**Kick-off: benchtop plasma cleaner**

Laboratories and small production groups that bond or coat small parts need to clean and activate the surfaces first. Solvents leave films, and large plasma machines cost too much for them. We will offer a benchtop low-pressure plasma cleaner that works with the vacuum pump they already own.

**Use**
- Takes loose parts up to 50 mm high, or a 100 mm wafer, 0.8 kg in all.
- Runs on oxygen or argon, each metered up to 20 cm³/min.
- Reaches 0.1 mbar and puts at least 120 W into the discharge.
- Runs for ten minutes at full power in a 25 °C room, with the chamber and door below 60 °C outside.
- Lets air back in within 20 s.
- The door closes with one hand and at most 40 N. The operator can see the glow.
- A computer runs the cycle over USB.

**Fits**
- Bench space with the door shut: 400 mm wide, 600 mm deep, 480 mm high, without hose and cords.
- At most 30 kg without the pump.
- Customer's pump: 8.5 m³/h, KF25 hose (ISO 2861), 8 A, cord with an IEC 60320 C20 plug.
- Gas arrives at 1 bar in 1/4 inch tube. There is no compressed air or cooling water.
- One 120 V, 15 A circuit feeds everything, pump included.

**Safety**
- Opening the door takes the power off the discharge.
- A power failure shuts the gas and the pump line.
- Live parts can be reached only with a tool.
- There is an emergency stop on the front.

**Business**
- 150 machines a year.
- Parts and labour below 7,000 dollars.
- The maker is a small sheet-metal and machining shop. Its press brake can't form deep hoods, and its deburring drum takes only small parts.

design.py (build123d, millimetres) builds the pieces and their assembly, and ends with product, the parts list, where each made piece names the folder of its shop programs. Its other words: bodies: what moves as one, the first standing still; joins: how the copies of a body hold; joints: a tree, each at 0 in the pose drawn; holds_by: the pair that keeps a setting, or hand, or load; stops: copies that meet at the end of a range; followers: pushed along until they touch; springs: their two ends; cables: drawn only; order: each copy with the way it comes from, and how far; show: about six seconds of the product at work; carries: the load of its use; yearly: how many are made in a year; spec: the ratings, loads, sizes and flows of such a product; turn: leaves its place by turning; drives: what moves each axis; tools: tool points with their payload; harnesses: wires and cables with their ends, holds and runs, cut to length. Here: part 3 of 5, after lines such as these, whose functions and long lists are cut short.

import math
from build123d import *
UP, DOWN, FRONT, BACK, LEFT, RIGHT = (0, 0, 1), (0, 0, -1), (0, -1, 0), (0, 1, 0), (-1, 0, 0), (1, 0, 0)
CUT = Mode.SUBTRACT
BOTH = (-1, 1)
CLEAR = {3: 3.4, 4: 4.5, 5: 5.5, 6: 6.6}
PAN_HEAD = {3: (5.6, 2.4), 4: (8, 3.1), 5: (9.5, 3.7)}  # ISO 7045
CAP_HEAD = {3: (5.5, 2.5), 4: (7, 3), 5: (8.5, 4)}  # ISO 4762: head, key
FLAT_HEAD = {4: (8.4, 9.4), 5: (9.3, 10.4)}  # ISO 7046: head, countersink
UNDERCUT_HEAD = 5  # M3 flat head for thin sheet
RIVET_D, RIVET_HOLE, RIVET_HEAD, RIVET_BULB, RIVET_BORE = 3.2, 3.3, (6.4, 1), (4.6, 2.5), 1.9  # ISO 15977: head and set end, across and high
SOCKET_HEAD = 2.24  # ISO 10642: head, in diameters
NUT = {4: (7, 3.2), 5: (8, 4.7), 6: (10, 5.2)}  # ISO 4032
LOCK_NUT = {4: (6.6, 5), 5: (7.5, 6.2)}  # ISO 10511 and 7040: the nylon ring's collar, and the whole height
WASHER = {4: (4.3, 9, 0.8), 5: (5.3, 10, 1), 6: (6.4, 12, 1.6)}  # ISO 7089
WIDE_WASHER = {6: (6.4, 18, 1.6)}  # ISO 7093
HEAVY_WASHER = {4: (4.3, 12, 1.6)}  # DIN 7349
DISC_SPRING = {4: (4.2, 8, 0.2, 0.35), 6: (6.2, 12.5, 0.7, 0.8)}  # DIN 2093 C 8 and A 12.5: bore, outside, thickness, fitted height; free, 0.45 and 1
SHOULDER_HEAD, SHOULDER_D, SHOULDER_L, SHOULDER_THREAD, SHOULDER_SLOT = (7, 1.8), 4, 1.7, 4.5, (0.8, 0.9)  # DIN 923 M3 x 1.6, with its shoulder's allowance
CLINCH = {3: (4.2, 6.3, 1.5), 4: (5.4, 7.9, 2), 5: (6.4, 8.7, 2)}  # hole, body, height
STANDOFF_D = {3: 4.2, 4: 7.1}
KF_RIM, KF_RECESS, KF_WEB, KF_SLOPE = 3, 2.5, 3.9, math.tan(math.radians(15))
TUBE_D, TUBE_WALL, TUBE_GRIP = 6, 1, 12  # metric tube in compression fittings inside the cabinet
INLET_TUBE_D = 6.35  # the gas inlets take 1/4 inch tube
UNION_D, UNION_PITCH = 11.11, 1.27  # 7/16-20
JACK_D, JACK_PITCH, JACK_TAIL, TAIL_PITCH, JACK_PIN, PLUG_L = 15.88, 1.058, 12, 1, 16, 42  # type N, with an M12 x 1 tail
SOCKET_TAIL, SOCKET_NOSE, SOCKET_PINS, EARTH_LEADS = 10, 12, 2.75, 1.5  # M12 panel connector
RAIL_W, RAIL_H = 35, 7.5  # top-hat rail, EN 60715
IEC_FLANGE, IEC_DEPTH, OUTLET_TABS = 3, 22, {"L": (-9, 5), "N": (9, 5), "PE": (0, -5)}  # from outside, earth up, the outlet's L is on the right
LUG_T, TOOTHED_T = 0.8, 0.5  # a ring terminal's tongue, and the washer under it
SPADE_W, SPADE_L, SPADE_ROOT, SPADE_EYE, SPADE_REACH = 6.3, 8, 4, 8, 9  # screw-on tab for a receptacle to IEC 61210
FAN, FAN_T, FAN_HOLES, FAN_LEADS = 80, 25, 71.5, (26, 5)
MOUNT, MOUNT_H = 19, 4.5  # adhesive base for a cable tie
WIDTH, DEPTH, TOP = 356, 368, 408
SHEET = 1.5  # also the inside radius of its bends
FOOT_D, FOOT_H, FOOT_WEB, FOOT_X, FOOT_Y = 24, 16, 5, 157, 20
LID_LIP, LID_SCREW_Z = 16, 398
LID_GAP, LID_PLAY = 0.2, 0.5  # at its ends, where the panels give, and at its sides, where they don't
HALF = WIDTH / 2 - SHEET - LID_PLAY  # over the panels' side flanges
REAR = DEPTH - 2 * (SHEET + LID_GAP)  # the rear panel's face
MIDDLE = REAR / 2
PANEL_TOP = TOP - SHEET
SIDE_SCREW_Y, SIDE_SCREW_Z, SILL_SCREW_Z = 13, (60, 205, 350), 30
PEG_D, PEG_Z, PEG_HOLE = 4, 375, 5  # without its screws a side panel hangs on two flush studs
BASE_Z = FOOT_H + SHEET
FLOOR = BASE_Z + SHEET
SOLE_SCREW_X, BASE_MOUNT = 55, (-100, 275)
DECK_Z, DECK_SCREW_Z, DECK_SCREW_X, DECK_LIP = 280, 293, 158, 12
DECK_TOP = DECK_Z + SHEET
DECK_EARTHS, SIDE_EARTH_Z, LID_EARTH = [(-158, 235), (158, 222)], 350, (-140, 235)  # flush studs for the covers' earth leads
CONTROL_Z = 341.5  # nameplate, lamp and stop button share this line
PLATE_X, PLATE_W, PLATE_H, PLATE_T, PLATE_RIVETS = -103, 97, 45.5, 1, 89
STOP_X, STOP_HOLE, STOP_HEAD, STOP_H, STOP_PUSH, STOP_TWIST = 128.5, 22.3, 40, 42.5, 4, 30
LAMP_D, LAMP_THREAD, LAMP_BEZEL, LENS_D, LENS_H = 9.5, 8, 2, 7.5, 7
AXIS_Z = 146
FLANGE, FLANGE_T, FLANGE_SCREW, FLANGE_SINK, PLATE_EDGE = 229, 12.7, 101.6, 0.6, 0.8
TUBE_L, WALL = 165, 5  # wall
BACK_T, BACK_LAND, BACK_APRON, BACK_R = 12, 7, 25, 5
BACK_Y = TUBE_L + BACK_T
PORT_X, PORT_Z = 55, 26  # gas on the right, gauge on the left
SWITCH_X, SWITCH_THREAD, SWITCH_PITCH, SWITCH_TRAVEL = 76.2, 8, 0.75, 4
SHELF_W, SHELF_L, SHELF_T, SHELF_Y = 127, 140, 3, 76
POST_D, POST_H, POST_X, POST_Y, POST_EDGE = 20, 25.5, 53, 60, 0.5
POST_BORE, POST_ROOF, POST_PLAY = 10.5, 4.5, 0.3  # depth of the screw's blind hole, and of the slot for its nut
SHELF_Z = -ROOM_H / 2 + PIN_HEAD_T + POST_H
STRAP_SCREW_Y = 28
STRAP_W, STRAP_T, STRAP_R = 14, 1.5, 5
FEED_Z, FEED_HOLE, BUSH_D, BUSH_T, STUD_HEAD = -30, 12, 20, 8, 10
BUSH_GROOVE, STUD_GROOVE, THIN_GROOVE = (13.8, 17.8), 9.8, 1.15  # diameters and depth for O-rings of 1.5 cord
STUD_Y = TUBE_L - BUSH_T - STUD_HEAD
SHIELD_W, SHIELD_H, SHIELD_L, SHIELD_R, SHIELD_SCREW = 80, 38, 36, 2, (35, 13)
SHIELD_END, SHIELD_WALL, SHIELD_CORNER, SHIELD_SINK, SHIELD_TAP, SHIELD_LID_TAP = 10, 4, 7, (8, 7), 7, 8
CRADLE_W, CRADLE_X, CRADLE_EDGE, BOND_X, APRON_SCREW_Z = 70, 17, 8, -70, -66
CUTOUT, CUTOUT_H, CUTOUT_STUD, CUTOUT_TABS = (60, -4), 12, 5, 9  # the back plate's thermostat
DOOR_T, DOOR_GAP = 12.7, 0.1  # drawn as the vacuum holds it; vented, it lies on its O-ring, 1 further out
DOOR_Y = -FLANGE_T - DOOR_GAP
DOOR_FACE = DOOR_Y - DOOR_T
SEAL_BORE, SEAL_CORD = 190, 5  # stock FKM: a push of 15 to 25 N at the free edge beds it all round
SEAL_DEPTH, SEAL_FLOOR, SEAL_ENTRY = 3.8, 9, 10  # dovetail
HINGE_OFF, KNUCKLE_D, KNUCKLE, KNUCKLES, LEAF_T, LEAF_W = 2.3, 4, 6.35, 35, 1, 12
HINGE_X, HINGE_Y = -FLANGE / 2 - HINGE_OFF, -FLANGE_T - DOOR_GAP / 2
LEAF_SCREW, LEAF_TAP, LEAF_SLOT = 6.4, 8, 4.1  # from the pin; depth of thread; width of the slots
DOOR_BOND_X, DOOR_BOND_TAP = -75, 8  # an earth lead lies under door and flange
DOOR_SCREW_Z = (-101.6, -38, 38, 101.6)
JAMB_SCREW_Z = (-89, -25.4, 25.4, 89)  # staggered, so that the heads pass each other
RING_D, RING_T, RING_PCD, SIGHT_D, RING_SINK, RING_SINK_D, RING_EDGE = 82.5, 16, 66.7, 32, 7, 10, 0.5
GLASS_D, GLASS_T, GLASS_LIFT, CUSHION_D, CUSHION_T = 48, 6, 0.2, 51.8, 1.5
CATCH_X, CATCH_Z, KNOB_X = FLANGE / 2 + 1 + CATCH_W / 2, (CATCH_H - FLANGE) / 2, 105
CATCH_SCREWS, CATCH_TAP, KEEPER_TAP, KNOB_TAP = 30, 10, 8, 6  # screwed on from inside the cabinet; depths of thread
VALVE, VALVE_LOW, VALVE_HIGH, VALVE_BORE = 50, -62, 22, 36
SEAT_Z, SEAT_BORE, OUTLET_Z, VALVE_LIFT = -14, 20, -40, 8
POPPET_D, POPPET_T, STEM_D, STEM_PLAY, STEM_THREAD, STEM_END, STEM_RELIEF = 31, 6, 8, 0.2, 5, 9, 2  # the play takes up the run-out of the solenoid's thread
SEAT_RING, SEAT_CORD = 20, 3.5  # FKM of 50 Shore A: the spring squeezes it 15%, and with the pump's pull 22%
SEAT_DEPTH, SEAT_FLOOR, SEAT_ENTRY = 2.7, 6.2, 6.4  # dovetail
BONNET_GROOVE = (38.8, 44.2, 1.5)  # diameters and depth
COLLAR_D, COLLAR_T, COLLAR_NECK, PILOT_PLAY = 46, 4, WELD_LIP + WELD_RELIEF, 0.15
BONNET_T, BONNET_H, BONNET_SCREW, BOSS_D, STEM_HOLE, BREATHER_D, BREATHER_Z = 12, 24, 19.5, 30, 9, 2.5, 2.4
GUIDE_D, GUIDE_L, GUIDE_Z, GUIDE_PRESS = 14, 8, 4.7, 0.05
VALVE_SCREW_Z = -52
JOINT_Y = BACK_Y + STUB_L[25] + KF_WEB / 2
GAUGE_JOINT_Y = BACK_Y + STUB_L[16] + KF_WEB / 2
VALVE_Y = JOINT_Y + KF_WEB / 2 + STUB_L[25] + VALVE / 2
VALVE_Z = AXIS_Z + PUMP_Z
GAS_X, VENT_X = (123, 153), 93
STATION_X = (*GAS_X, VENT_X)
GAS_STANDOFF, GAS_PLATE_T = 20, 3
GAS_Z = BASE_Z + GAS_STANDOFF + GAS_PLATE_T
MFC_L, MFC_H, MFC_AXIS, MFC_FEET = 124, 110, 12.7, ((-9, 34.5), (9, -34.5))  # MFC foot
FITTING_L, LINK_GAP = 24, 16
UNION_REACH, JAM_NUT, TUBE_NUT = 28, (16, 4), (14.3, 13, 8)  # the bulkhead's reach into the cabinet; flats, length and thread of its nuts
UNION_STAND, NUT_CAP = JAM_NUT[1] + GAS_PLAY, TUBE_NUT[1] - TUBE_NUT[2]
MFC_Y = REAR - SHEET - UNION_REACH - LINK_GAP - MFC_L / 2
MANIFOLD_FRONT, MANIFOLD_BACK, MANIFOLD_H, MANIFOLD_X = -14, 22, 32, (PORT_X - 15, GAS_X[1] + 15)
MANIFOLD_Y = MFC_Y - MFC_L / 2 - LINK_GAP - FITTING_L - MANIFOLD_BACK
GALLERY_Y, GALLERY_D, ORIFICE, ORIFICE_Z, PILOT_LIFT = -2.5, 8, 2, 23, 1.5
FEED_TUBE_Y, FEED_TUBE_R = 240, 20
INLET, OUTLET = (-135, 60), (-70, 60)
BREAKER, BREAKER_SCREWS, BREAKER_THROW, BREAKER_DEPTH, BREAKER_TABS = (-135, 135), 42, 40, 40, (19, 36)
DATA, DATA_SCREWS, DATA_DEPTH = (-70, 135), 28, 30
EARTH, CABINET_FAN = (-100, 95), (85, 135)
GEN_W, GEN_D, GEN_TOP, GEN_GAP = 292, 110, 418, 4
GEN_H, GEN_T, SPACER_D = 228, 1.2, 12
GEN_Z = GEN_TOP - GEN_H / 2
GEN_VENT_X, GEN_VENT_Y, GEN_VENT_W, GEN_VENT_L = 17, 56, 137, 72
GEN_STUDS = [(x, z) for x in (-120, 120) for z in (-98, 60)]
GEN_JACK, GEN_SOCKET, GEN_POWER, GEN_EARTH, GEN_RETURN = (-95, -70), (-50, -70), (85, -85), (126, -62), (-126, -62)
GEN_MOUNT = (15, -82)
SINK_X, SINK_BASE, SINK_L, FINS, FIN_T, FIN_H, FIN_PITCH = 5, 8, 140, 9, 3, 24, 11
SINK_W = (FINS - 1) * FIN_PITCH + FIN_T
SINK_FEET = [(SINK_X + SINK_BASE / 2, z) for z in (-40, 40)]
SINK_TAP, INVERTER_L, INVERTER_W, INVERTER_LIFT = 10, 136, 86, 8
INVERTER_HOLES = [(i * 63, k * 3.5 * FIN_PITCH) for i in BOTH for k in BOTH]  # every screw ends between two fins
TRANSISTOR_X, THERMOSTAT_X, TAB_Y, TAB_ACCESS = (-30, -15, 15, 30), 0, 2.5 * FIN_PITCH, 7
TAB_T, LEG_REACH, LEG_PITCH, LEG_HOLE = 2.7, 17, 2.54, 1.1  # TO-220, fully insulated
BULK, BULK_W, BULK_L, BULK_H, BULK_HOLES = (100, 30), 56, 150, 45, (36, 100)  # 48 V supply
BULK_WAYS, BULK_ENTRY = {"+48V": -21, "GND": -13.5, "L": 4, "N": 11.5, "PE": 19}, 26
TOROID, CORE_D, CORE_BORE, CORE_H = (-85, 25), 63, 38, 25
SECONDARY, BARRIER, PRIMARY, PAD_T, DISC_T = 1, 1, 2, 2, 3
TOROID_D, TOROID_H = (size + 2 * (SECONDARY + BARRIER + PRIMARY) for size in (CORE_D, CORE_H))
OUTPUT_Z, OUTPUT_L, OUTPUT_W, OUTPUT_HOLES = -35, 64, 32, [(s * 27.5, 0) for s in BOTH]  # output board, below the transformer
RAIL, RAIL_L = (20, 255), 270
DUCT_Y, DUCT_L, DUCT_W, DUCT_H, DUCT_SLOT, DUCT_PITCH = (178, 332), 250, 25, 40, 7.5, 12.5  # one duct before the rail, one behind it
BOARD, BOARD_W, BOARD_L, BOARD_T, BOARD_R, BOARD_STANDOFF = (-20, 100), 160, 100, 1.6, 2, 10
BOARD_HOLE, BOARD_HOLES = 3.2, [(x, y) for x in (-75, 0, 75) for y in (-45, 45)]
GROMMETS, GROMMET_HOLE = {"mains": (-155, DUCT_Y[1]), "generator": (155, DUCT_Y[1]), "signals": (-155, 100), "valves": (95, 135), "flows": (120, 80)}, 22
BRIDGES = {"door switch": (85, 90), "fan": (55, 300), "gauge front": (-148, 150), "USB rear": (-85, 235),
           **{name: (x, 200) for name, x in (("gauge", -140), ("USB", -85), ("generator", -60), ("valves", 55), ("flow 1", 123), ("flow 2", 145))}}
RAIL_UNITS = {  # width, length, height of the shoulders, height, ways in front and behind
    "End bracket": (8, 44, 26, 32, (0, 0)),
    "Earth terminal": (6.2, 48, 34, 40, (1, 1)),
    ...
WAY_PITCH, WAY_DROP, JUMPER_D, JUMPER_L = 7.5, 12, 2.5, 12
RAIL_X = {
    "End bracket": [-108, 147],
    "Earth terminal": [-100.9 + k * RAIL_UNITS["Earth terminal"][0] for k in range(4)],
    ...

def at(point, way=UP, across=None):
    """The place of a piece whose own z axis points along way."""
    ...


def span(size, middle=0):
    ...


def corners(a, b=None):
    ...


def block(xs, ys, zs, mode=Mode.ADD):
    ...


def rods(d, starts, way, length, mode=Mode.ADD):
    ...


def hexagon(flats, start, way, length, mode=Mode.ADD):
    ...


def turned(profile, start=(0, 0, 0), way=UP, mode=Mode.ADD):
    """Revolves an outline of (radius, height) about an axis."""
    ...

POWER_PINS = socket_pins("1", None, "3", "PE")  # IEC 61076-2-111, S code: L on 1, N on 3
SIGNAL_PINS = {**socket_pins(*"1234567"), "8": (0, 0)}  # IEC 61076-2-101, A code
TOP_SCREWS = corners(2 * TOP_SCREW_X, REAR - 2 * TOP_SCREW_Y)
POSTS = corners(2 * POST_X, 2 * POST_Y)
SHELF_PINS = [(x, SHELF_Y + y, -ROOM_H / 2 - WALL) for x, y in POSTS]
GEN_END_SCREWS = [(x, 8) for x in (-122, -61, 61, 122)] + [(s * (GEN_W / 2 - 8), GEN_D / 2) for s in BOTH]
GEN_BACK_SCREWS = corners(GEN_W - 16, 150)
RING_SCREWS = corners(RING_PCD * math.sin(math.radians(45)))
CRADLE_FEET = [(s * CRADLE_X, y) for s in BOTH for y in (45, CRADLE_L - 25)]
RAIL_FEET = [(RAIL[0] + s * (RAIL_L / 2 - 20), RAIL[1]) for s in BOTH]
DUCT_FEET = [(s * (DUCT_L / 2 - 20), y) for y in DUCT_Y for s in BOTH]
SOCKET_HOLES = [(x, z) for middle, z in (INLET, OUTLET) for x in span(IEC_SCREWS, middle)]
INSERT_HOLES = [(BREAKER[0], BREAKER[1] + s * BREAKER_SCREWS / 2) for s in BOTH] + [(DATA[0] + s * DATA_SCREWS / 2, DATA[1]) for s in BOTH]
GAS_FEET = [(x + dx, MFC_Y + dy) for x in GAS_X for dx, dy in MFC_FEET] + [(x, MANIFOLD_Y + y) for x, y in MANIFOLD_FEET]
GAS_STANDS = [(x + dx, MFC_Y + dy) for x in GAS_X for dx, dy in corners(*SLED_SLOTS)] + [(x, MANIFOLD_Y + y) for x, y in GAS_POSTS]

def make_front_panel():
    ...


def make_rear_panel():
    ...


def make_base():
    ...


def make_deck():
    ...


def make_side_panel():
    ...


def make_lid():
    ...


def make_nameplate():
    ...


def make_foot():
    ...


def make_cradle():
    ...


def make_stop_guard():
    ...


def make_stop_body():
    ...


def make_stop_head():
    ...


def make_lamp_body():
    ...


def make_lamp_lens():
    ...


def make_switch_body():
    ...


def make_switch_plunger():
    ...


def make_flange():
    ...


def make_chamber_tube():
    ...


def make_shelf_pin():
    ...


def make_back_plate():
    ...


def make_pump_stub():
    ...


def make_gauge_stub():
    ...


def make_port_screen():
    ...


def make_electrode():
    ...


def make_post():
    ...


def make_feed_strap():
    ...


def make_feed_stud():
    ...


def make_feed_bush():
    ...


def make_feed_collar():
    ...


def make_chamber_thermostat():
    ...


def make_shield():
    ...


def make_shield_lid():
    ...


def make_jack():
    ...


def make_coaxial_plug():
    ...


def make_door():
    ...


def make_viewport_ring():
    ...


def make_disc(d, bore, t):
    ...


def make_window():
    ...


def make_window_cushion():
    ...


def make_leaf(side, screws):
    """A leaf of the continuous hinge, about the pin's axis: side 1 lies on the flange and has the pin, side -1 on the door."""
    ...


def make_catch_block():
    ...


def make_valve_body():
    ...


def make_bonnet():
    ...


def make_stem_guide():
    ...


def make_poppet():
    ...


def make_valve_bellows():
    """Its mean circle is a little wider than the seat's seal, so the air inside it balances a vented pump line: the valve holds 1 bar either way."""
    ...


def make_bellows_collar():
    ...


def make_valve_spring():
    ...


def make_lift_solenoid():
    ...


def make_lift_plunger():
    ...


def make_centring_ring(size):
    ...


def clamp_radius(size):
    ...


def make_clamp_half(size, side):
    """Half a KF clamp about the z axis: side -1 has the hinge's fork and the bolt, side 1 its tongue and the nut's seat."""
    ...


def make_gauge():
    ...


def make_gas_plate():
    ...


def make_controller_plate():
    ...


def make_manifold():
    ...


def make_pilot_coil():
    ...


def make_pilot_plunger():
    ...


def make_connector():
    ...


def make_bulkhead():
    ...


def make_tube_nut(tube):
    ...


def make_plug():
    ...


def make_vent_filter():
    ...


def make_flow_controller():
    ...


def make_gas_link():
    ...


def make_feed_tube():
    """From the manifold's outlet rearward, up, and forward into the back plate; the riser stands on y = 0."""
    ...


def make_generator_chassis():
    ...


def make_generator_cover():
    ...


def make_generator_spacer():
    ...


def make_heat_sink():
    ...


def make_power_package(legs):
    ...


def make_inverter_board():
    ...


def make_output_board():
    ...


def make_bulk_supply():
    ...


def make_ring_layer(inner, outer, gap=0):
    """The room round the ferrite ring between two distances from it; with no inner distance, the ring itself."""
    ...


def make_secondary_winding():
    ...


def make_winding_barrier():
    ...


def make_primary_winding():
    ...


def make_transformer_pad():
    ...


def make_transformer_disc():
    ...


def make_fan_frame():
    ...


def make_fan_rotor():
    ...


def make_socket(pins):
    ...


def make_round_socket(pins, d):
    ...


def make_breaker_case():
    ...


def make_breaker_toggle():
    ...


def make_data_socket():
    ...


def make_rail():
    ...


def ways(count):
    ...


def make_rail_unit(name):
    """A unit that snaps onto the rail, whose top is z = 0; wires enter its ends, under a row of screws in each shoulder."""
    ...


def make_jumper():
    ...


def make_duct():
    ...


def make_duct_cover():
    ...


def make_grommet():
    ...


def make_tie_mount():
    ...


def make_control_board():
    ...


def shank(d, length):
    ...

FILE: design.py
def cross_recess(d, top):
    for plane in (Plane.XZ, Plane.YZ):
        with BuildSketch(plane) as wing:
            Polygon((-0.52 * d, top), (-0.15 * d, top - 0.5 * d), (0.15 * d, top - 0.5 * d), (0.52 * d, top), align=None)
        extrude(wing.sketch, 0.11 * d, both=True, mode=CUT)


def make_pan_screw(d, length):
    head, height = PAN_HEAD[d]
    rim, crown = (head / 2, 0.45 * height), (0.3 * head, height)
    with BuildPart() as screw:
        with BuildSketch(Plane.XZ):
            with BuildLine():
                Polyline(rim, (head / 2, 0), (d / 2, 0), *shank(d, length), (0, height), crown)
                RadiusArc(crown, rim, head / 2)
            make_face()
        revolve(axis=Axis.Z)
        cross_recess(d, height)
    return screw.part


def make_blind_rivet(grip):
    r, bore, (head, high), (bulb, long) = RIVET_D / 2, RIVET_BORE / 2, RIVET_HEAD, RIVET_BULB
    with BuildPart() as rivet:  # as set
        with BuildSketch(Plane.XZ):
            with BuildLine():
                Polyline((head / 2, 0.2), (head / 2, 0), (r, 0), (r, -grip), (bulb / 2, -grip), (bulb / 2, -grip - long / 2), (r, -grip - long), (bore, -grip - long), (bore, high))
                TangentArc((bore, high), (head / 2, 0.2), tangent=(1, 0))
            make_face()
        revolve(axis=Axis.Z)
    return rivet.part


def make_cap_screw(d, length):
    head, key = CAP_HEAD[d]
    with BuildPart() as screw:
        turned([(0, d), (head / 2 - 0.1 * d, d), (head / 2, 0.9 * d), (head / 2, 0), (d / 2, 0), *shank(d, length)])
        hexagon(key, (0, 0, d), DOWN, 0.55 * d, CUT)
    return screw.part


def make_flat_screw(d, length):
    head, sink = FLAT_HEAD[d]
    with BuildPart() as screw:
        turned([(0, 0), (head / 2, 0), (head / 2, (head - sink) / 2), (d / 2, (d - sink) / 2), *shank(d, length)])
        cross_recess(d, 0)
    return screw.part


def make_undercut_screw(d, length):
    r, height = UNDERCUT_HEAD / 2, (UNDERCUT_HEAD - CLEAR[d]) / 2
    with BuildPart() as screw:
        turned([(0, 0), (r, 0), (r - height, -height), (d / 2, -height), *shank(d, length)])
        cross_recess(d, 0)
    return screw.part


def make_flat_socket_screw(d, length):
    r = SOCKET_HEAD * d / 2
    with BuildPart() as screw:
        turned([(0, 0), (r, 0), (d / 2, d / 2 - r), *shank(d, length)])
        hexagon(d * 2 / 3, (0, 0, 0), DOWN, 0.44 * d, CUT)
    return screw.part


def make_shoulder_screw():
    (head, high), (wide, deep), r = SHOULDER_HEAD, SHOULDER_SLOT, SHOULDER_D / 2
    with BuildPart() as screw:
        turned([(0, high), (head / 2, high), (head / 2, 0), (r, 0), (r, -SHOULDER_L), (1.5, -SHOULDER_L), *shank(3, SHOULDER_L + SHOULDER_THREAD)])
        fillet(screw.edges().sort_by(Axis.Z)[-1], 0.6)
        block(span(wide), span(head), (high - deep, high), CUT)
    return screw.part


def make_nut(d, flats=None, height=None):
    flats, height = (flats, height) if flats else NUT[d]
    r, bevel = flats / 2, min(0.06 * flats, height / 4)
    with BuildPart() as nut:
        hexagon(flats, (0, 0, 0), UP, height)
        turned([(d / 2, 0), (0.98 * r, 0), (1.2 * r, bevel), (1.2 * r, height - bevel), (0.98 * r, height), (d / 2, height)], mode=Mode.INTERSECT)
    return nut.part


def make_lock_nut(d):
    (collar, top), height = LOCK_NUT[d], NUT[d][1]
    plain = make_nut(d)
    with BuildPart() as nut:
        add(plain)
        turned([(d / 2, height), (collar / 2, height), (collar / 2 - 0.5, top), (d / 2, top)])
    return nut.part


def make_wing_nut():
    with BuildPart() as nut:
        turned([(0, 0), (5, 0), (4, 6.5), (0, 6.5)])
        with BuildSketch(Plane.XZ):
            Polygon((3, 1), (9.5, 6), (12.5, 11.5), (8.5, 13), (3, 6.5), align=None)
            mirror(about=Plane.YZ)
        extrude(amount=1, both=True)
        Hole(2.5)
    return nut.part


def make_washer(d, series=WASHER):
    bore, outside, t = series[d]
    return make_disc(outside, bore, t)


def make_disc_spring(d):
    bore, outside, t, height = DISC_SPRING[d]
    with BuildPart() as spring:
        turned([(outside / 2, 0), (outside / 2, t), (bore / 2, height), (bore / 2, height - t)])
    return spring.part


def make_toothed_washer():
    with BuildPart() as washer:  # DIN 6797 A, pressed flat
        with BuildSketch():
            Circle(4)
            Circle(WASHER[4][0] / 2, mode=CUT)
            with PolarLocations(4, 8):
                Rectangle(2, 1.2, mode=CUT)
        extrude(amount=TOOTHED_T)
    return washer.part


def make_earth_tab():
    with BuildPart() as tab:
        rods(SPADE_EYE, [(0, 0, 0)], UP, LUG_T)
        block((0, SPADE_REACH), span(SPADE_W), (0, LUG_T))
        block(span(LUG_T, SPADE_REACH), span(SPADE_W), (0, SPADE_ROOT + SPADE_L))
        Hole(WASHER[4][0] / 2)
    return tab.part


def make_clinch_nut(d):
    hole, body, height = CLINCH[d]
    with BuildPart() as nut:
        turned([(d / 2, -0.9), (hole / 2, -0.9), (hole / 2, 0), (body / 2, 0), (body / 2, height), (d / 2, height)])
    return nut.part


def make_stud(d, length):
    with BuildPart() as stud:
        rods(d, [(0, 0, 0)], UP, length)
        chamfer(stud.edges().sort_by(Axis.Z)[-1], 0.12 * d)
    return stud.part


def make_o_ring(bore, cord):
    with BuildPart() as ring:
        Torus((bore + cord) / 2, cord / 2)
    return ring.part


# ======== Places

CHAMBER = Pos(0, 0, AXIS_Z)
SHELF = CHAMBER * Pos(0, SHELF_Y, SHELF_Z)
FEED = CHAMBER * at((0, TUBE_L, FEED_Z), BACK)
SHIELD = CHAMBER * Pos(0, BACK_Y, FEED_Z)
HINGE = Pos(HINGE_X, HINGE_Y, AXIS_Z)
VIEWPORT = at((0, DOOR_FACE, AXIS_Z), FRONT)
SWITCH = at((SWITCH_X, 0, AXIS_Z + FLANGE_SCREW), FRONT)
STOP = at((STOP_X, 0, CONTROL_Z), FRONT)
LAMP = at((0, 0, CONTROL_Z), FRONT)
PUMP_JOINT = at((0, JOINT_Y, VALVE_Z), BACK, UP)
GAUGE_JOINT = at((-PORT_X, GAUGE_JOINT_Y, AXIS_Z + PORT_Z), BACK, LEFT)
CLAMPS = ((PUMP_JOINT, 25), (GAUGE_JOINT, 16))
ISOLATOR = Pos(0, VALVE_Y, VALVE_Z)
BONNET = ISOLATOR * Pos(0, 0, VALVE_HIGH)
PILOTS = [Pos(x, MANIFOLD_Y, GAS_Z + MANIFOLD_H) for x in STATION_X]
GAS_AXIS = GAS_Z + MFC_AXIS
GENERATOR = Pos(0, REAR + GEN_GAP, GEN_Z)
INVERTER = GENERATOR * at((SINK_X, GEN_T + SINK_W / 2, 0), LEFT, UP)
TABS = [INVERTER * Pos(x, TAB_Y, 0) for x in (*TRANSISTOR_X, THERMOSTAT_X)]
BULK_SUPPLY = GENERATOR * Pos(BULK[0], GEN_T, BULK[1])
POWER_SOCKET, CONTROL_SOCKET = (GENERATOR * at((x, 0, z), FRONT) for x, z in (GEN_POWER, GEN_SOCKET))
TRANSFORMER = GENERATOR * at((TOROID[0], GEN_T, TOROID[1]), BACK)
OUTPUT = GENERATOR * at((TOROID[0], BOARD_STANDOFF, OUTPUT_Z), BACK)
FAN_MOUNTS = [at((CABINET_FAN[0], REAR - SHEET, CABINET_FAN[1]), FRONT), GENERATOR * Pos(GEN_VENT_X, GEN_VENT_Y, GEN_T - GEN_H / 2)]
FANS = [FAN_MOUNTS[0], FAN_MOUNTS[1] * at((0, 0, FAN_T), DOWN)]  # air leaves past the struts: out of the cabinet, and up into the generator's fins
JACKS = [SHIELD * at((-SHIELD_W / 2, SHIELD_L / 2, 0), LEFT), GENERATOR * at((GEN_JACK[0], 0, GEN_JACK[1]), FRONT)]
EARTH_STUDS = [(at((EARTH[0], REAR, EARTH[1]), FRONT), SHEET), *[(GENERATOR * at((x, 0, z), BACK), GEN_T) for x, z in (GEN_EARTH, GEN_RETURN)],
               *[(Pos(x, y, DECK_Z), SHEET) for x, y in DECK_EARTHS]]
EARTH_TABS = [p * Pos(0, 0, TOOTHED_T) for p in (*[at((s * HALF, MIDDLE, SIDE_EARTH_Z), (-s, 0, 0)) for s in BOTH], at((*LID_EARTH, PANEL_TOP), DOWN))]
LUG_STACK = TOOTHED_T + LUG_T + WASHER[4][2] + NUT[4][1]
LUGS = [p * Pos(0, 0, t + TOOTHED_T + k * LUG_STACK) for (p, t), count in zip(EARTH_STUDS, (2, 2, 2, 2, 1)) for k in range(count)]  # each has a nut of its own
MOUNTS = [GENERATOR * at((GEN_MOUNT[0], GEN_T, GEN_MOUNT[1]), BACK), at((*BASE_MOUNT, FLOOR), UP, BACK)]
BOND = CHAMBER * at((BOND_X, BACK_Y + TOOTHED_T, APRON_SCREW_Z), BACK)
DOOR_BONDS = [CHAMBER * at((DOOR_BOND_X, y, -FLANGE / 2 - TOOTHED_T), DOWN) for y in (-FLANGE_T / 2, DOOR_Y - DOOR_T / 2)]
FEED_SPRING = FEED * Pos(0, 0, BACK_T + BUSH_T + WIDE_WASHER[6][2])
FEED_LUG = FEED_SPRING * Pos(0, 0, DISC_SPRING[6][3] + NUT[6][1])
WALL_CUTOUT = CHAMBER * at((CUTOUT[0], BACK_Y, CUTOUT[1]), BACK)
LEAF_SEATS = [HINGE * at((HINGE_OFF - LEAF_T, -LEAF_SCREW, z), LEFT) for z in DOOR_SCREW_Z]
LEAF_SPRINGS = LEAF_SEATS + [p * at((0, 0, SHOULDER_L - LEAF_T), DOWN) for p in LEAF_SEATS]  # pairs in series, bore to bore, take up the leaf's paint and tolerance


def on_rear(place, inset=0):
    return at((place[0], REAR - inset, place[1]), BACK)


def behind(place, depth):
    """The place of a nut on the far side of what a screw passes through."""
    return place * at((0, 0, -depth), DOWN)


def on_flanges(y, heights):
    return [at((s * HALF, y, z), (s, 0, 0)) for s in BOTH for z in heights]


def on_sole(x):
    return [at((s * x, y, FOOT_H), DOWN) for y in (FOOT_Y, REAR - FOOT_Y) for s in BOTH]


PANEL_YS = (SIDE_SCREW_Y, REAR - SIDE_SCREW_Y)
SIDE_SEATS = [at((s * HALF, y, z), (s, 0, 0)) for s in BOTH for y, z in [(y, z) for y in PANEL_YS for z in SIDE_SCREW_Z] + [(MIDDLE, SILL_SCREW_Z)]]
LID_SEATS = [at((0, 0, LID_SCREW_Z), FRONT)] + [at((s * HALF, y, LID_SCREW_Z), (s, 0, 0)) for s in BOTH for y in PANEL_YS]
DECK_SEATS = [on_rear((s * DECK_SCREW_X, DECK_SCREW_Z)) for s in BOTH]
FLANGE_SEATS = [at((x, -FLANGE_T, AXIS_Z + z), FRONT) for x, z in corners(2 * FLANGE_SCREW)]
PLATE_SEATS = [at((x, -PLATE_T, CONTROL_Z), FRONT) for x in span(PLATE_RIVETS, PLATE_X)]
CRADLE_SEATS = [Pos(x, BACK_Y + y, FLOOR + SHEET) for x, y in CRADLE_FEET]
APRON_SEATS = [CHAMBER * at((s * CRADLE_X, BACK_Y + SHEET, APRON_SCREW_Z), BACK) for s in BOTH]
VALVE_SEATS = [ISOLATOR * at((s * CRADLE_X, -VALVE / 2 - SHEET, VALVE_SCREW_Z), FRONT) for s in BOTH]
FAN_SEATS = [(fan * Pos(x, y, 0), t) for fan, t in zip(FAN_MOUNTS, (SHEET, GEN_T)) for x, y in corners(FAN_HOLES)]
UNIONS = [on_rear((x, GAS_AXIS)) for x in GAS_X]
HANGERS = [GENERATOR * at((x, 0, z), FRONT) for x, z in GEN_STUDS]
COVER_SEATS = ([GENERATOR * at((x, y, k * GEN_H / 2), (0, 0, k)) for k in BOTH for x, y in GEN_END_SCREWS]
               + [GENERATOR * at((x, GEN_D, z), BACK) for x, z in GEN_BACK_SCREWS])

if __name__ == "__main__":
    pan_3x6, pan_3x8, pan_4x8, pan_4x10, pan_4x12, pan_4x35 = (make_pan_screw(*size) for size in ((3, 6), (3, 8), (4, 8), (4, 10), (4, 12), (4, 35)))
    cap_4x10, cap_4x20, cap_4x35, cap_5x16 = (make_cap_screw(*size) for size in ((4, 10), (4, 20), (4, 35), (5, 16)))
    flat_3x6, flat_4x12, flat_5x20 = make_undercut_screw(3, 6), make_flat_screw(4, 12), make_flat_screw(5, 20)
    clinch_3, clinch_4, clinch_5 = (make_clinch_nut(d) for d in (3, 4, 5))
    nut_4, nut_5, nut_6 = (make_nut(d) for d in (4, 5, 6))
    lock_nut_4, toothed_4 = make_lock_nut(4), make_toothed_washer()
    washer_4, washer_6, wing_nut, standoff_3 = make_washer(4), make_washer(6), make_wing_nut(), make_disc(STANDOFF_D[3], 3, BOARD_STANDOFF)
    foot, side_panel, post, pump_stub, jack = make_foot(), make_side_panel(), make_post(), make_pump_stub(), make_jack()
    connector, bulkhead, gas_link, flow_controller = make_connector(), make_bulkhead(), make_gas_link(), make_flow_controller()
    pilot_coil, pilot_plunger, fan_frame, fan_rotor = make_pilot_coil(), make_pilot_plunger(), make_fan_frame(), make_fan_rotor()
    on_rail = lambda name: [Pos(x, RAIL[1], DECK_TOP + RAIL_H) * make_rail_unit(name) for x in RAIL_X[name]]
    assembly = Compound(children=[
        Pos(0, 0, BASE_Z) * make_base(),  # Base-1
        Pos(0, 0, 0) * make_front_panel(),  # Front panel-1
        Pos(0, REAR, 0) * make_rear_panel(),  # Rear panel-1
        Pos(0, 0, DECK_Z) * make_deck(),  # Deck-1
        Location((-HALF, MIDDLE, 0), (0, 0, 180)) * side_panel,  # Side panel-1
        Pos(HALF, MIDDLE, 0) * side_panel,  # Side panel-2
        Pos(0, MIDDLE, TOP) * make_lid(),  # Lid-1
        *[behind(p, 0) * foot for p in on_sole(FOOT_X)],  # Foot
        *[p * Pos(0, 0, FOOT_WEB) * pan_4x12 for p in on_sole(FOOT_X)],  # Foot screw
        *[p * pan_4x8 for p in on_sole(SOLE_SCREW_X)],  # Sole screw
        *[behind(p, 2 * SHEET) * clinch_4 for p in on_sole(FOOT_X) + on_sole(SOLE_SCREW_X)],  # Sole nut
        *[behind(p, SHEET) * clinch_4 for p in on_flanges(MIDDLE, [SILL_SCREW_Z])],  # Sill nut
        *[behind(p, SHEET) * clinch_4 for p in on_flanges(PANEL_YS[0], (*SIDE_SCREW_Z, LID_SCREW_Z)) + LID_SEATS[:1]],  # Front panel nut

        *[behind(p, SHEET) * clinch_4 for p in on_flanges(PANEL_YS[1], (*SIDE_SCREW_Z, LID_SCREW_Z))],  # Rear panel nut
        *[p * Pos(0, 0, SHEET) * pan_4x8 for p in SIDE_SEATS],  # Side screw
        *[at((s * (HALF + SHEET), y, PEG_Z), (-s, 0, 0)) * make_stud(PEG_D, 10) for s in BOTH for y in PANEL_YS],  # Side stud
        *[p * Pos(0, 0, SHEET + (LID_PLAY if k else LID_GAP)) * pan_4x8 for k, p in enumerate(LID_SEATS)],  # Lid screw
        *[Pos(x, MIDDLE + y, TOP) * flat_3x6 for x, y in TOP_SCREWS],  # Top screw
        *[behind(Pos(x, MIDDLE + y, TOP), 2 * SHEET) * clinch_3 for x, y in TOP_SCREWS],  # Top nut
        *[behind(p, 0) * make_stud(4, 10) for p in on_flanges(SIDE_SCREW_Y, [DECK_SCREW_Z])],  # Deck stud
        *[behind(p, SHEET) * toothed_4 for p in on_flanges(SIDE_SCREW_Y, [DECK_SCREW_Z])],  # Deck washer
        *[behind(p, 2 * SHEET + TOOTHED_T) * nut_4 for p in on_flanges(SIDE_SCREW_Y, [DECK_SCREW_Z])],  # Deck stud nut
        *[p * pan_4x8 for p in DECK_SEATS],  # Deck screw
        *[behind(p, 2 * SHEET) * clinch_4 for p in DECK_SEATS],  # Deck nut
        at((PLATE_X, 0, CONTROL_Z), FRONT) * make_nameplate(),  # Nameplate-1
        *[p * make_blind_rivet(PLATE_T + SHEET) for p in PLATE_SEATS],  # Nameplate rivet
        LAMP * make_lamp_body(),  # Lamp body-1
        LAMP * make_lamp_lens(),  # Lamp lens-1
        behind(LAMP, SHEET) * make_nut(LAMP_THREAD, 13, 4),  # Lamp nut-1
        STOP * make_stop_guard(),  # Stop guard-1
        STOP * make_stop_body(),  # Stop body-1
        STOP * make_stop_head(),  # Stop head-1
        behind(STOP, SHEET) * make_nut(22, 27, 6),  # Stop nut-1

        CHAMBER * make_flange(),  # Flange-1
        CHAMBER * make_chamber_tube(),  # Chamber tube-1
        *[CHAMBER * Pos(p) * make_shelf_pin() for p in SHELF_PINS],  # Shelf pin
        CHAMBER * Pos(0, TUBE_L, 0) * make_back_plate(),  # Back plate-1
        at((0, BACK_Y, VALVE_Z), BACK) * pump_stub,  # Pump stub-1
        CHAMBER * at((-PORT_X, BACK_Y, PORT_Z), BACK) * make_gauge_stub(),  # Gauge stub-1
        at((0, TUBE_L, VALVE_Z), BACK) * make_port_screen(),  # Port screen-1
        *[p * Pos(0, 0, -FLANGE_SINK) * flat_5x20 for p in FLANGE_SEATS],  # Flange screw
        *[behind(p, FLANGE_T + SHEET) * clinch_5 for p in FLANGE_SEATS],  # Flange nut
        SWITCH * make_switch_body(),  # Door switch-1
        SWITCH * make_switch_plunger(),  # Switch plunger-1
        SHELF * make_electrode(),  # Electrode-1
        *[SHELF * Pos(x, y, -POST_H) * post for x, y in POSTS],  # Post
        *[SHELF * Pos(x, y, SHELF_T) * flat_4x12 for x, y in POSTS],  # Post screw
        *[SHELF * at((x, y, -POST_ROOF), DOWN, BACK) * nut_4 for x, y in POSTS],  # Post nut
        CHAMBER * Pos(0, STUD_Y, SHELF_Z) * make_feed_strap(),  # Feed strap-1
        CHAMBER * at((0, STRAP_SCREW_Y, SHELF_Z - STRAP_T), DOWN) * clinch_3,  # Strap nut-1
        CHAMBER * Pos(0, STRAP_SCREW_Y, SHELF_Z + SHELF_T) * make_flat_socket_screw(3, 8),  # Electrode screw-1
        CHAMBER * at((0, STUD_Y - STRAP_T, FEED_Z), FRONT) * make_cap_screw(4, 8),  # Strap screw-1
        FEED * make_feed_bush(),  # Feed bush-1
        FEED * Pos(0, 0, THIN_GROOVE / 2) * make_o_ring(14, 1.5),  # Bush O-ring-1
        FEED * Pos(0, 0, THIN_GROOVE / 2 - BUSH_T) * make_o_ring(6, 1.5),  # Stud O-ring-1
        FEED * Pos(0, 0, -BUSH_T) * make_feed_stud(),  # Feed stud-1
        FEED * Pos(0, 0, BACK_T) * make_feed_collar(),  # Feed collar-1
        FEED * Pos(0, 0, BACK_T + BUSH_T) * make_washer(6, WIDE_WASHER),  # Collar washer-1
        FEED_SPRING * make_disc_spring(6),  # Feed disc spring-1
        FEED_SPRING * Pos(0, 0, DISC_SPRING[6][3]) * nut_6,  # Feed nut-1
        FEED_LUG * Pos(0, 0, LUG_T) * washer_6,  # Feed washer-1
        FEED_LUG * Pos(0, 0, LUG_T + WASHER[6][2]) * nut_6,  # Feed nut-2
        WALL_CUTOUT * make_chamber_thermostat(),  # Chamber thermostat-1
        SHIELD * make_shield(),  # Shield-1
        SHIELD * Pos(0, SHIELD_L, 0) * make_shield_lid(),  # Shield lid-1
        *[SHIELD * at((s * SHIELD_SCREW[0], SHIELD_L - SHIELD_SINK[1], s * SHIELD_SCREW[1]), BACK) * cap_4x35 for s in BOTH],  # Shield screw
        *[SHIELD * at((s * SHIELD_SCREW[0], SHIELD_L + SHEET, -s * SHIELD_SCREW[1]), BACK) * pan_3x8 for s in BOTH],  # Shield lid screw
        *[p * jack for p in JACKS],  # Coaxial jack
        *[p * make_coaxial_plug() for p in JACKS],  # Coaxial plug
        Pos(0, BACK_Y, FLOOR) * make_cradle(),  # Cradle-1
        *[p * make_washer(4, HEAVY_WASHER) for p in CRADLE_SEATS + APRON_SEATS + VALVE_SEATS],  # Cradle washer
        *[p * Pos(0, 0, HEAVY_WASHER[4][2]) * pan_4x8 for p in CRADLE_SEATS],  # Cradle screw
        *[behind(p, 2 * SHEET) * clinch_4 for p in CRADLE_SEATS],  # Cradle nut
        *[p * Pos(0, 0, HEAVY_WASHER[4][2]) * cap_4x10 for p in APRON_SEATS],  # Apron screw

        CHAMBER * Pos(0, DOOR_Y, 0) * make_door(),  # Door-1
        at((0, DOOR_Y - SEAL_DEPTH + SEAL_CORD / 2, AXIS_Z), FRONT) * make_o_ring(SEAL_BORE, SEAL_CORD),  # Door O-ring-1
        VIEWPORT * make_viewport_ring(),  # Viewport ring-1
        VIEWPORT * Pos(0, 0, -0.75) * make_o_ring(36, 2.5),  # Window O-ring-1
        VIEWPORT * Pos(0, 0, GLASS_LIFT) * make_window(),  # Window-1
        VIEWPORT * Pos(0, 0, GLASS_LIFT + GLASS_T) * make_window_cushion(),  # Window cushion-1
        *[VIEWPORT * Pos(x, y, RING_T - RING_SINK) * cap_5x16 for x, y in RING_SCREWS],  # Viewport screw
        HINGE * make_leaf(1, JAMB_SCREW_Z),  # Fixed hinge leaf-1
        HINGE * make_leaf(-1, DOOR_SCREW_Z),  # Door hinge leaf-1
        *[HINGE * at((HINGE_OFF - LEAF_T, LEAF_SCREW, z), LEFT) * pan_3x8 for z in JAMB_SCREW_Z],  # Jamb screw
        *[p * make_disc_spring(4) for p in LEAF_SPRINGS],  # Door disc spring
        *[p * Pos(0, 0, SHOULDER_L - LEAF_T) * make_shoulder_screw() for p in LEAF_SEATS],  # Door screw
        *[behind(p, 0) * toothed_4 for p in DOOR_BONDS],  # Bond washer
        *[p * Pos(0, 0, LUG_T) * pan_4x8 for p in DOOR_BONDS],  # Bond screw
        CHAMBER * Pos(CATCH_X, 0, CATCH_Z) * make_catch_block(),  # Catch block-1
        *[CHAMBER * at((CATCH_X, SHEET, z), BACK) * cap_4x10 for z in span(CATCH_SCREWS, CATCH_Z)],  # Block screw

        ISOLATOR * make_valve_body(),  # Valve body-1
        ISOLATOR * at((0, -VALVE / 2, 0), FRONT) * pump_stub,  # Pump stub-2
        ISOLATOR * at((0, VALVE / 2, OUTLET_Z), BACK) * pump_stub,  # Pump stub-3
        ISOLATOR * Pos(0, 0, SEAT_Z) * make_poppet(),  # Poppet-1
        ISOLATOR * Pos(0, 0, SEAT_Z + SEAT_DEPTH - SEAT_CORD / 2) * make_o_ring(SEAT_RING, SEAT_CORD),  # Seat O-ring-1
        ISOLATOR * Pos(0, 0, SEAT_Z + POPPET_T) * make_valve_spring(),  # Valve spring-1
        ISOLATOR * Pos(0, 0, SEAT_Z + POPPET_T) * make_valve_bellows(),  # Valve bellows-1
        BONNET * make_bonnet(),  # Bonnet-1
        BONNET * Pos(0, 0, -COLLAR_T) * make_bellows_collar(),  # Bellows collar-1
        BONNET * Pos(0, 0, -COLLAR_T - BONNET_GROOVE[2] / 2) * make_o_ring(39, 2),  # Bonnet O-ring-1
        BONNET * Pos(0, 0, GUIDE_Z) * make_stem_guide(),  # Stem guide-1
        BONNET * Pos(0, 0, BONNET_H) * make_lift_solenoid(),  # Lift solenoid-1
        BONNET * Pos(0, 0, BONNET_H) * make_lift_plunger(),  # Lift plunger-1
        *[BONNET * Pos(x, y, BONNET_T) * cap_4x20 for x, y in corners(2 * BONNET_SCREW)],  # Bonnet screw
        *[p * Pos(0, 0, HEAVY_WASHER[4][2]) * cap_4x10 for p in VALVE_SEATS],  # Valve screw
        PUMP_JOINT * make_centring_ring(25),  # Pump centring ring-1
        PUMP_JOINT * make_o_ring(28, 5),  # Pump O-ring-1
        PUMP_JOINT * make_clamp_half(25, -1),  # Pump clamp fork-1
        PUMP_JOINT * make_clamp_half(25, 1),  # Pump clamp bow-1
        GAUGE_JOINT * make_centring_ring(16),  # Gauge centring ring-1
        GAUGE_JOINT * make_o_ring(18, 5),  # Gauge O-ring-1
        GAUGE_JOINT * make_clamp_half(16, -1),  # Gauge clamp fork-1
        GAUGE_JOINT * make_clamp_half(16, 1),  # Gauge clamp bow-1
        *[p * Pos(-clamp_radius(size) - 5, 0, -8) * make_disc(4, 0, 16) for p, size in CLAMPS],  # Clamp pin
        *[p * at((clamp_radius(size) + 6, 10, 0), BACK, UP) * wing_nut for p, size in CLAMPS],  # Wing nut
        GAUGE_JOINT * Pos(0, 0, KF_WEB / 2) * make_gauge(),  # Gauge-1

        Pos(0, MANIFOLD_Y, GAS_Z) * make_gas_plate(),  # Gas plate-1
        *[Pos(x, MFC_Y, GAS_Z) * make_controller_plate() for x in GAS_X],  # Controller plate
        *[Pos(x, y, BASE_Z) * make_disc(STANDOFF_D[4], 4, GAS_STANDOFF) for x, y in GAS_STANDS],  # Gas standoff
        *[Pos(x, y, GAS_Z) * pan_4x10 for x, y in GAS_STANDS],  # Gas plate screw
        *[at((x, y, GAS_Z - GAS_PLATE_T), DOWN) * pan_4x10 for x, y in GAS_FEET],  # Gas unit screw
        Pos(0, MANIFOLD_Y, GAS_Z) * make_manifold(),  # Manifold-1
        *[p * pilot_coil for p in PILOTS],  # Valve coil
        *[p * pilot_plunger for p in PILOTS],  # Valve plunger
        *[p * Pos(0, 0, -THIN_GROOVE / 2) * make_o_ring(16, 1.5) for p in PILOTS],  # Coil O-ring
        *[at((x, MANIFOLD_Y + GALLERY_Y, GAS_AXIS), way) * make_plug() for x, way in zip(MANIFOLD_X, (LEFT, RIGHT))],  # Gallery plug
        *[at((x, MANIFOLD_Y + MANIFOLD_BACK, GAS_AXIS), BACK) * connector for x in (*GAS_X, PORT_X)],  # Manifold fitting
        CHAMBER * at((PORT_X, BACK_Y, PORT_Z), BACK) * connector,  # Chamber fitting-1
        at((VENT_X, MANIFOLD_Y + MANIFOLD_BACK, GAS_AXIS), BACK) * make_vent_filter(),  # Vent filter-1
        *[Pos(x, MFC_Y, GAS_Z) * flow_controller for x in GAS_X],  # Flow controller
        *[at((x, MFC_Y + s * (MFC_L / 2 - TUBE_GRIP), GAS_AXIS), (0, s, 0)) * gas_link for s in BOTH for x in GAS_X],  # Gas link
        Pos(PORT_X, FEED_TUBE_Y, GAS_AXIS) * make_feed_tube(),  # Feed tube-1
        *[p * bulkhead for p in UNIONS],  # Gas bulkhead
        *[p * make_nut(UNION_D, *JAM_NUT) for p in UNIONS + [behind(p, SHEET) for p in UNIONS]],  # Bulkhead nut
        *[p * Pos(0, 0, UNION_STAND + FITTING_L - TUBE_NUT[1]) * make_tube_nut(INLET_TUBE_D) for p in UNIONS],  # Tube nut
        *[behind(p, SHEET + UNION_REACH - TUBE_NUT[1]) * make_tube_nut(TUBE_D) for p in UNIONS],  # Link nut

        on_rear(INLET) * make_socket(True),  # Mains inlet-1
        on_rear(OUTLET) * make_socket(False),  # Pump outlet-1
        *[on_rear(p, -IEC_FLANGE) * pan_3x8 for p in SOCKET_HOLES],  # Socket screw
        *[behind(on_rear(p), SHEET) * clinch_3 for p in SOCKET_HOLES],  # Socket nut
        on_rear(BREAKER, SHEET) * make_breaker_case(),  # Breaker-1
        on_rear(BREAKER, SHEET) * make_breaker_toggle(),  # Breaker toggle-1
        on_rear(DATA, SHEET) * make_data_socket(),  # Data socket-1
        *[on_rear(p) * pan_3x6 for p in INSERT_HOLES],  # Insert screw
        *[p * make_stud(4, 16) for p, _ in EARTH_STUDS],  # Earth stud
        *[behind(p, 0) * toothed_4 for p in (*LUGS, BOND)],  # Toothed washer
        *[p * Pos(0, 0, LUG_T) * washer_4 for p in (*LUGS, BOND)],  # Earth washer
        *[p * Pos(0, 0, LUG_T + WASHER[4][2]) * nut_4 for p in LUGS],  # Earth nut
        BOND * Pos(0, 0, LUG_T + WASHER[4][2]) * cap_4x10,  # Earth screw-1
        *[p * Pos(0, 0, -SHEET - TOOTHED_T) * make_stud(4, 10) for p in EARTH_TABS],  # Tab stud
        *[behind(p, 0) * toothed_4 for p in EARTH_TABS],  # Tab washer
        *[p * make_earth_tab() for p in EARTH_TABS],  # Earth tab
        *[p * Pos(0, 0, LUG_T) * nut_4 for p in EARTH_TABS],  # Tab nut
        FANS[0] * fan_frame,  # Fan frame-1
        FANS[0] * fan_rotor,  # Fan rotor-1
        FANS[1] * make_fan_frame(),  # Generator fan frame-1
        FANS[1] * make_fan_rotor(),  # Generator fan rotor-1
        *[behind(p, t) * pan_4x35 for p, t in FAN_SEATS],  # Fan screw
        *[p * Pos(0, 0, FAN_T) * lock_nut_4 for p, _ in FAN_SEATS],  # Fan nut

        Pos(*RAIL, DECK_TOP) * make_rail(),  # Rail-1
        *[Pos(0, y, DECK_TOP) * make_duct() for y in DUCT_Y],  # Duct
        *[Pos(0, y, DECK_TOP + DUCT_H) * make_duct_cover() for y in DUCT_Y],  # Duct cover
        *[Pos(x, y, DECK_TOP + 1) * pan_4x8 for x, y in RAIL_FEET],  # Rail screw
        *[Pos(x, y, DECK_TOP + 1.5) * pan_4x8 for x, y in DUCT_FEET],  # Duct screw
        *[at((x, y, DECK_Z), DOWN) * clinch_4 for x, y in RAIL_FEET + DUCT_FEET],  # Rail nut
        *on_rail("End bracket"),  # End bracket
        *on_rail("Earth terminal"),  # Earth terminal
        *on_rail("Terminal"),  # Terminal
        *on_rail("Fuse terminal"),  # Fuse terminal
        *on_rail("Pump relay"),  # Pump relay
        *on_rail("Contactor"),  # Contactor
        *on_rail("Generator relay"),  # Generator relay
        *on_rail("Control supply"),  # Control supply
        *[Pos(x, RAIL[1], DECK_TOP + RAIL_H + RAIL_UNITS["Terminal"][3]) * make_jumper() for x in RAIL_X["Terminal"][::2]],  # Jumper
        *[Pos(x, y, DECK_Z) * make_grommet() for x, y in GROMMETS.values()],  # Deck grommet
        Pos(*BOARD, DECK_Z + BOARD_STANDOFF) * make_control_board(),  # Control board-1
        *[Pos(BOARD[0] + x, BOARD[1] + y, DECK_Z) * standoff_3 for x, y in BOARD_HOLES],  # Board standoff
        *[Pos(BOARD[0] + x, BOARD[1] + y, DECK_Z + BOARD_STANDOFF + BOARD_T) * pan_3x6 for x, y in BOARD_HOLES],  # Board screw

        GENERATOR * make_generator_chassis(),  # Generator chassis-1
        GENERATOR * make_generator_cover(),  # Generator cover-1
        *[p * flat_3x6 for p in COVER_SEATS],  # Cover screw
        *[behind(p, 2 * GEN_T) * clinch_3 for p in COVER_SEATS],  # Cover nut
        *[p * Pos(0, 0, -GEN_T) * make_stud(5, 16) for p in HANGERS],  # Generator stud
        *[p * make_generator_spacer() for p in HANGERS],  # Generator spacer
        *[p * Pos(0, 0, GEN_GAP + SHEET) * nut_5 for p in HANGERS],  # Generator nut
        GENERATOR * Pos(SINK_X, GEN_T, 0) * make_heat_sink(),  # Heat sink-1
        *[GENERATOR * at((x, 0, z), FRONT) * pan_4x10 for x, z in SINK_FEET],  # Sink screw
        INVERTER * Pos(0, 0, INVERTER_LIFT) * make_inverter_board(),  # Inverter board-1
        *[p * make_power_package((-1, 0, 1)) for p in TABS[:-1]],  # Power transistor
        TABS[-1] * make_power_package(BOTH),  # Thermostat-1
        *[p * Pos(0, 0, TAB_T) * pan_3x8 for p in TABS],  # Transistor screw
        *[INVERTER * Pos(x, y, 0) * make_disc(6, BOARD_HOLE, INVERTER_LIFT) for x, y in INVERTER_HOLES],  # Inverter spacer
        *[INVERTER * Pos(x, y, INVERTER_LIFT + BOARD_T) * make_pan_screw(3, 16) for x, y in INVERTER_HOLES],  # Inverter screw
        BULK_SUPPLY * make_bulk_supply(),  # Generator supply-1
        *[GENERATOR * at((BULK[0] + x, 0, BULK[1] + z), FRONT) * pan_3x6 for x, z in corners(*BULK_HOLES)],  # Supply screw
        TRANSFORMER * Pos(0, 0, PAD_T + TOROID_H / 2) * make_ring_layer(None, 0),  # Ferrite ring-1
        TRANSFORMER * Pos(0, 0, PAD_T + TOROID_H / 2) * make_secondary_winding(),  # Secondary winding-1
        TRANSFORMER * Pos(0, 0, PAD_T + TOROID_H / 2) * make_winding_barrier(),  # Winding barrier-1
        TRANSFORMER * Pos(0, 0, PAD_T + TOROID_H / 2) * make_primary_winding(),  # Primary winding-1
        *[TRANSFORMER * Pos(0, 0, z) * make_transformer_pad() for z in (0, PAD_T + TOROID_H)],  # Transformer pad
        TRANSFORMER * Pos(0, 0, 2 * PAD_T + TOROID_H) * make_transformer_disc(),  # Transformer disc-1
        behind(TRANSFORMER, GEN_T) * make_pan_screw(5, 50),  # Transformer screw-1
        TRANSFORMER * Pos(0, 0, 2 * PAD_T + TOROID_H + DISC_T) * make_lock_nut(5),  # Transformer nut-1
        OUTPUT * make_output_board(),  # Output board-1
        *[OUTPUT * Pos(x, y, -BOARD_STANDOFF) * standoff_3 for x, y in OUTPUT_HOLES],  # Output standoff
        *[OUTPUT * Pos(x, y, BOARD_T) * pan_3x6 for x, y in OUTPUT_HOLES],  # Output screw
        CONTROL_SOCKET * make_round_socket(SIGNAL_PINS, 0.8),  # Control socket-1
        POWER_SOCKET * make_round_socket(POWER_PINS, 1.5),  # Power connector-1
        *[behind(p, GEN_T) * make_nut(JACK_TAIL, 18, 6) for p in (JACKS[1], CONTROL_SOCKET, POWER_SOCKET)],  # Jack nut
        *[p * make_tie_mount() for p in MOUNTS],  # Tie mount
    ])


# ======== Wiring

def spot(place, x=0, y=0, z=0):
    return [round(v, 3) for v in (place * Pos(x, y, z)).position]


def end(on, by, point, out, row=None, **more):
    return {"on": on, "by": by, "at": list(point), "out": list(out), **({"row": list(row)} if row else {}), **more}


def plugs(board, *refs, **more):
    return {ref: {"board": f"{board} board-1", "ref": ref, **more} for ref in refs}


def pinned(on, by, pins, out):
    return end(on, by, [round(sum(v) / len(pins), 3) for v in zip(*pins.values())], out, RIGHT, pins=pins)


def iec_tabs(on, place, tabs, *pins):
    return pinned(on, "spade 6.3", {pin: spot(on_rear(place), *tabs[pin], -IEC_DEPTH) for pin in pins}, FRONT)


def socket_leads(on, place, layout, *pins):
    return pinned(on, "lead", {pin: spot(place, *layout[pin], -SOCKET_TAIL) for pin in pins}, BACK)


def breaker_tabs(side):
    return end("Breaker-1", "spade 6.3", spot(on_rear(BREAKER, SHEET), 0, -side * BREAKER_TABS[1] / 2, -BREAKER_DEPTH), FRONT, RIGHT, pitch=BREAKER_TABS[0])


def clamps(copy, side, *numbers):
    """Ferrules in a rail unit's front (-1) or rear (1) end; its ways are counted from the left."""
    name, k = copy.rsplit("-", 1)
    _, length, shoulder, _, counts = RAIL_UNITS[name]
    xs = [RAIL_X[name][int(k) - 1] + ways(counts[side > 0])[n - 1] for n in numbers or [1]]
    y, z = RAIL[1] + side * length / 2, DECK_TOP + RAIL_H + shoulder - WAY_DROP
    return end(copy, "ferrule", (sum(xs) / len(xs), y, z), (0, side, 0), RIGHT, pitch=WAY_PITCH)

def bulk_clamps(*pins):
    return pinned("Generator supply-1", "ferrule", {pin: spot(BULK_SUPPLY, BULK_WAYS[pin], BULK_ENTRY, -BULK_L / 2) for pin in pins}, DOWN)


def fork(point, along):
    return {"at": list(point), "along": list(along)}


def under_deck(name, d):
    return {"tie": "Deck-1", **fork((*BRIDGES[name], DECK_Z - d / 2), BACK)}


def on_mount(k, d, along):
    return {"tie": f"Tie mount-{k}", **fork(spot(MOUNTS[k - 1], z=MOUNT_H + d / 2), along)}


def dressed(start, *way, **more):
    """Wires that are bent by hand along the points, which give their length."""
    return {"via": [start, 0, *way], "dressed": True, **more}
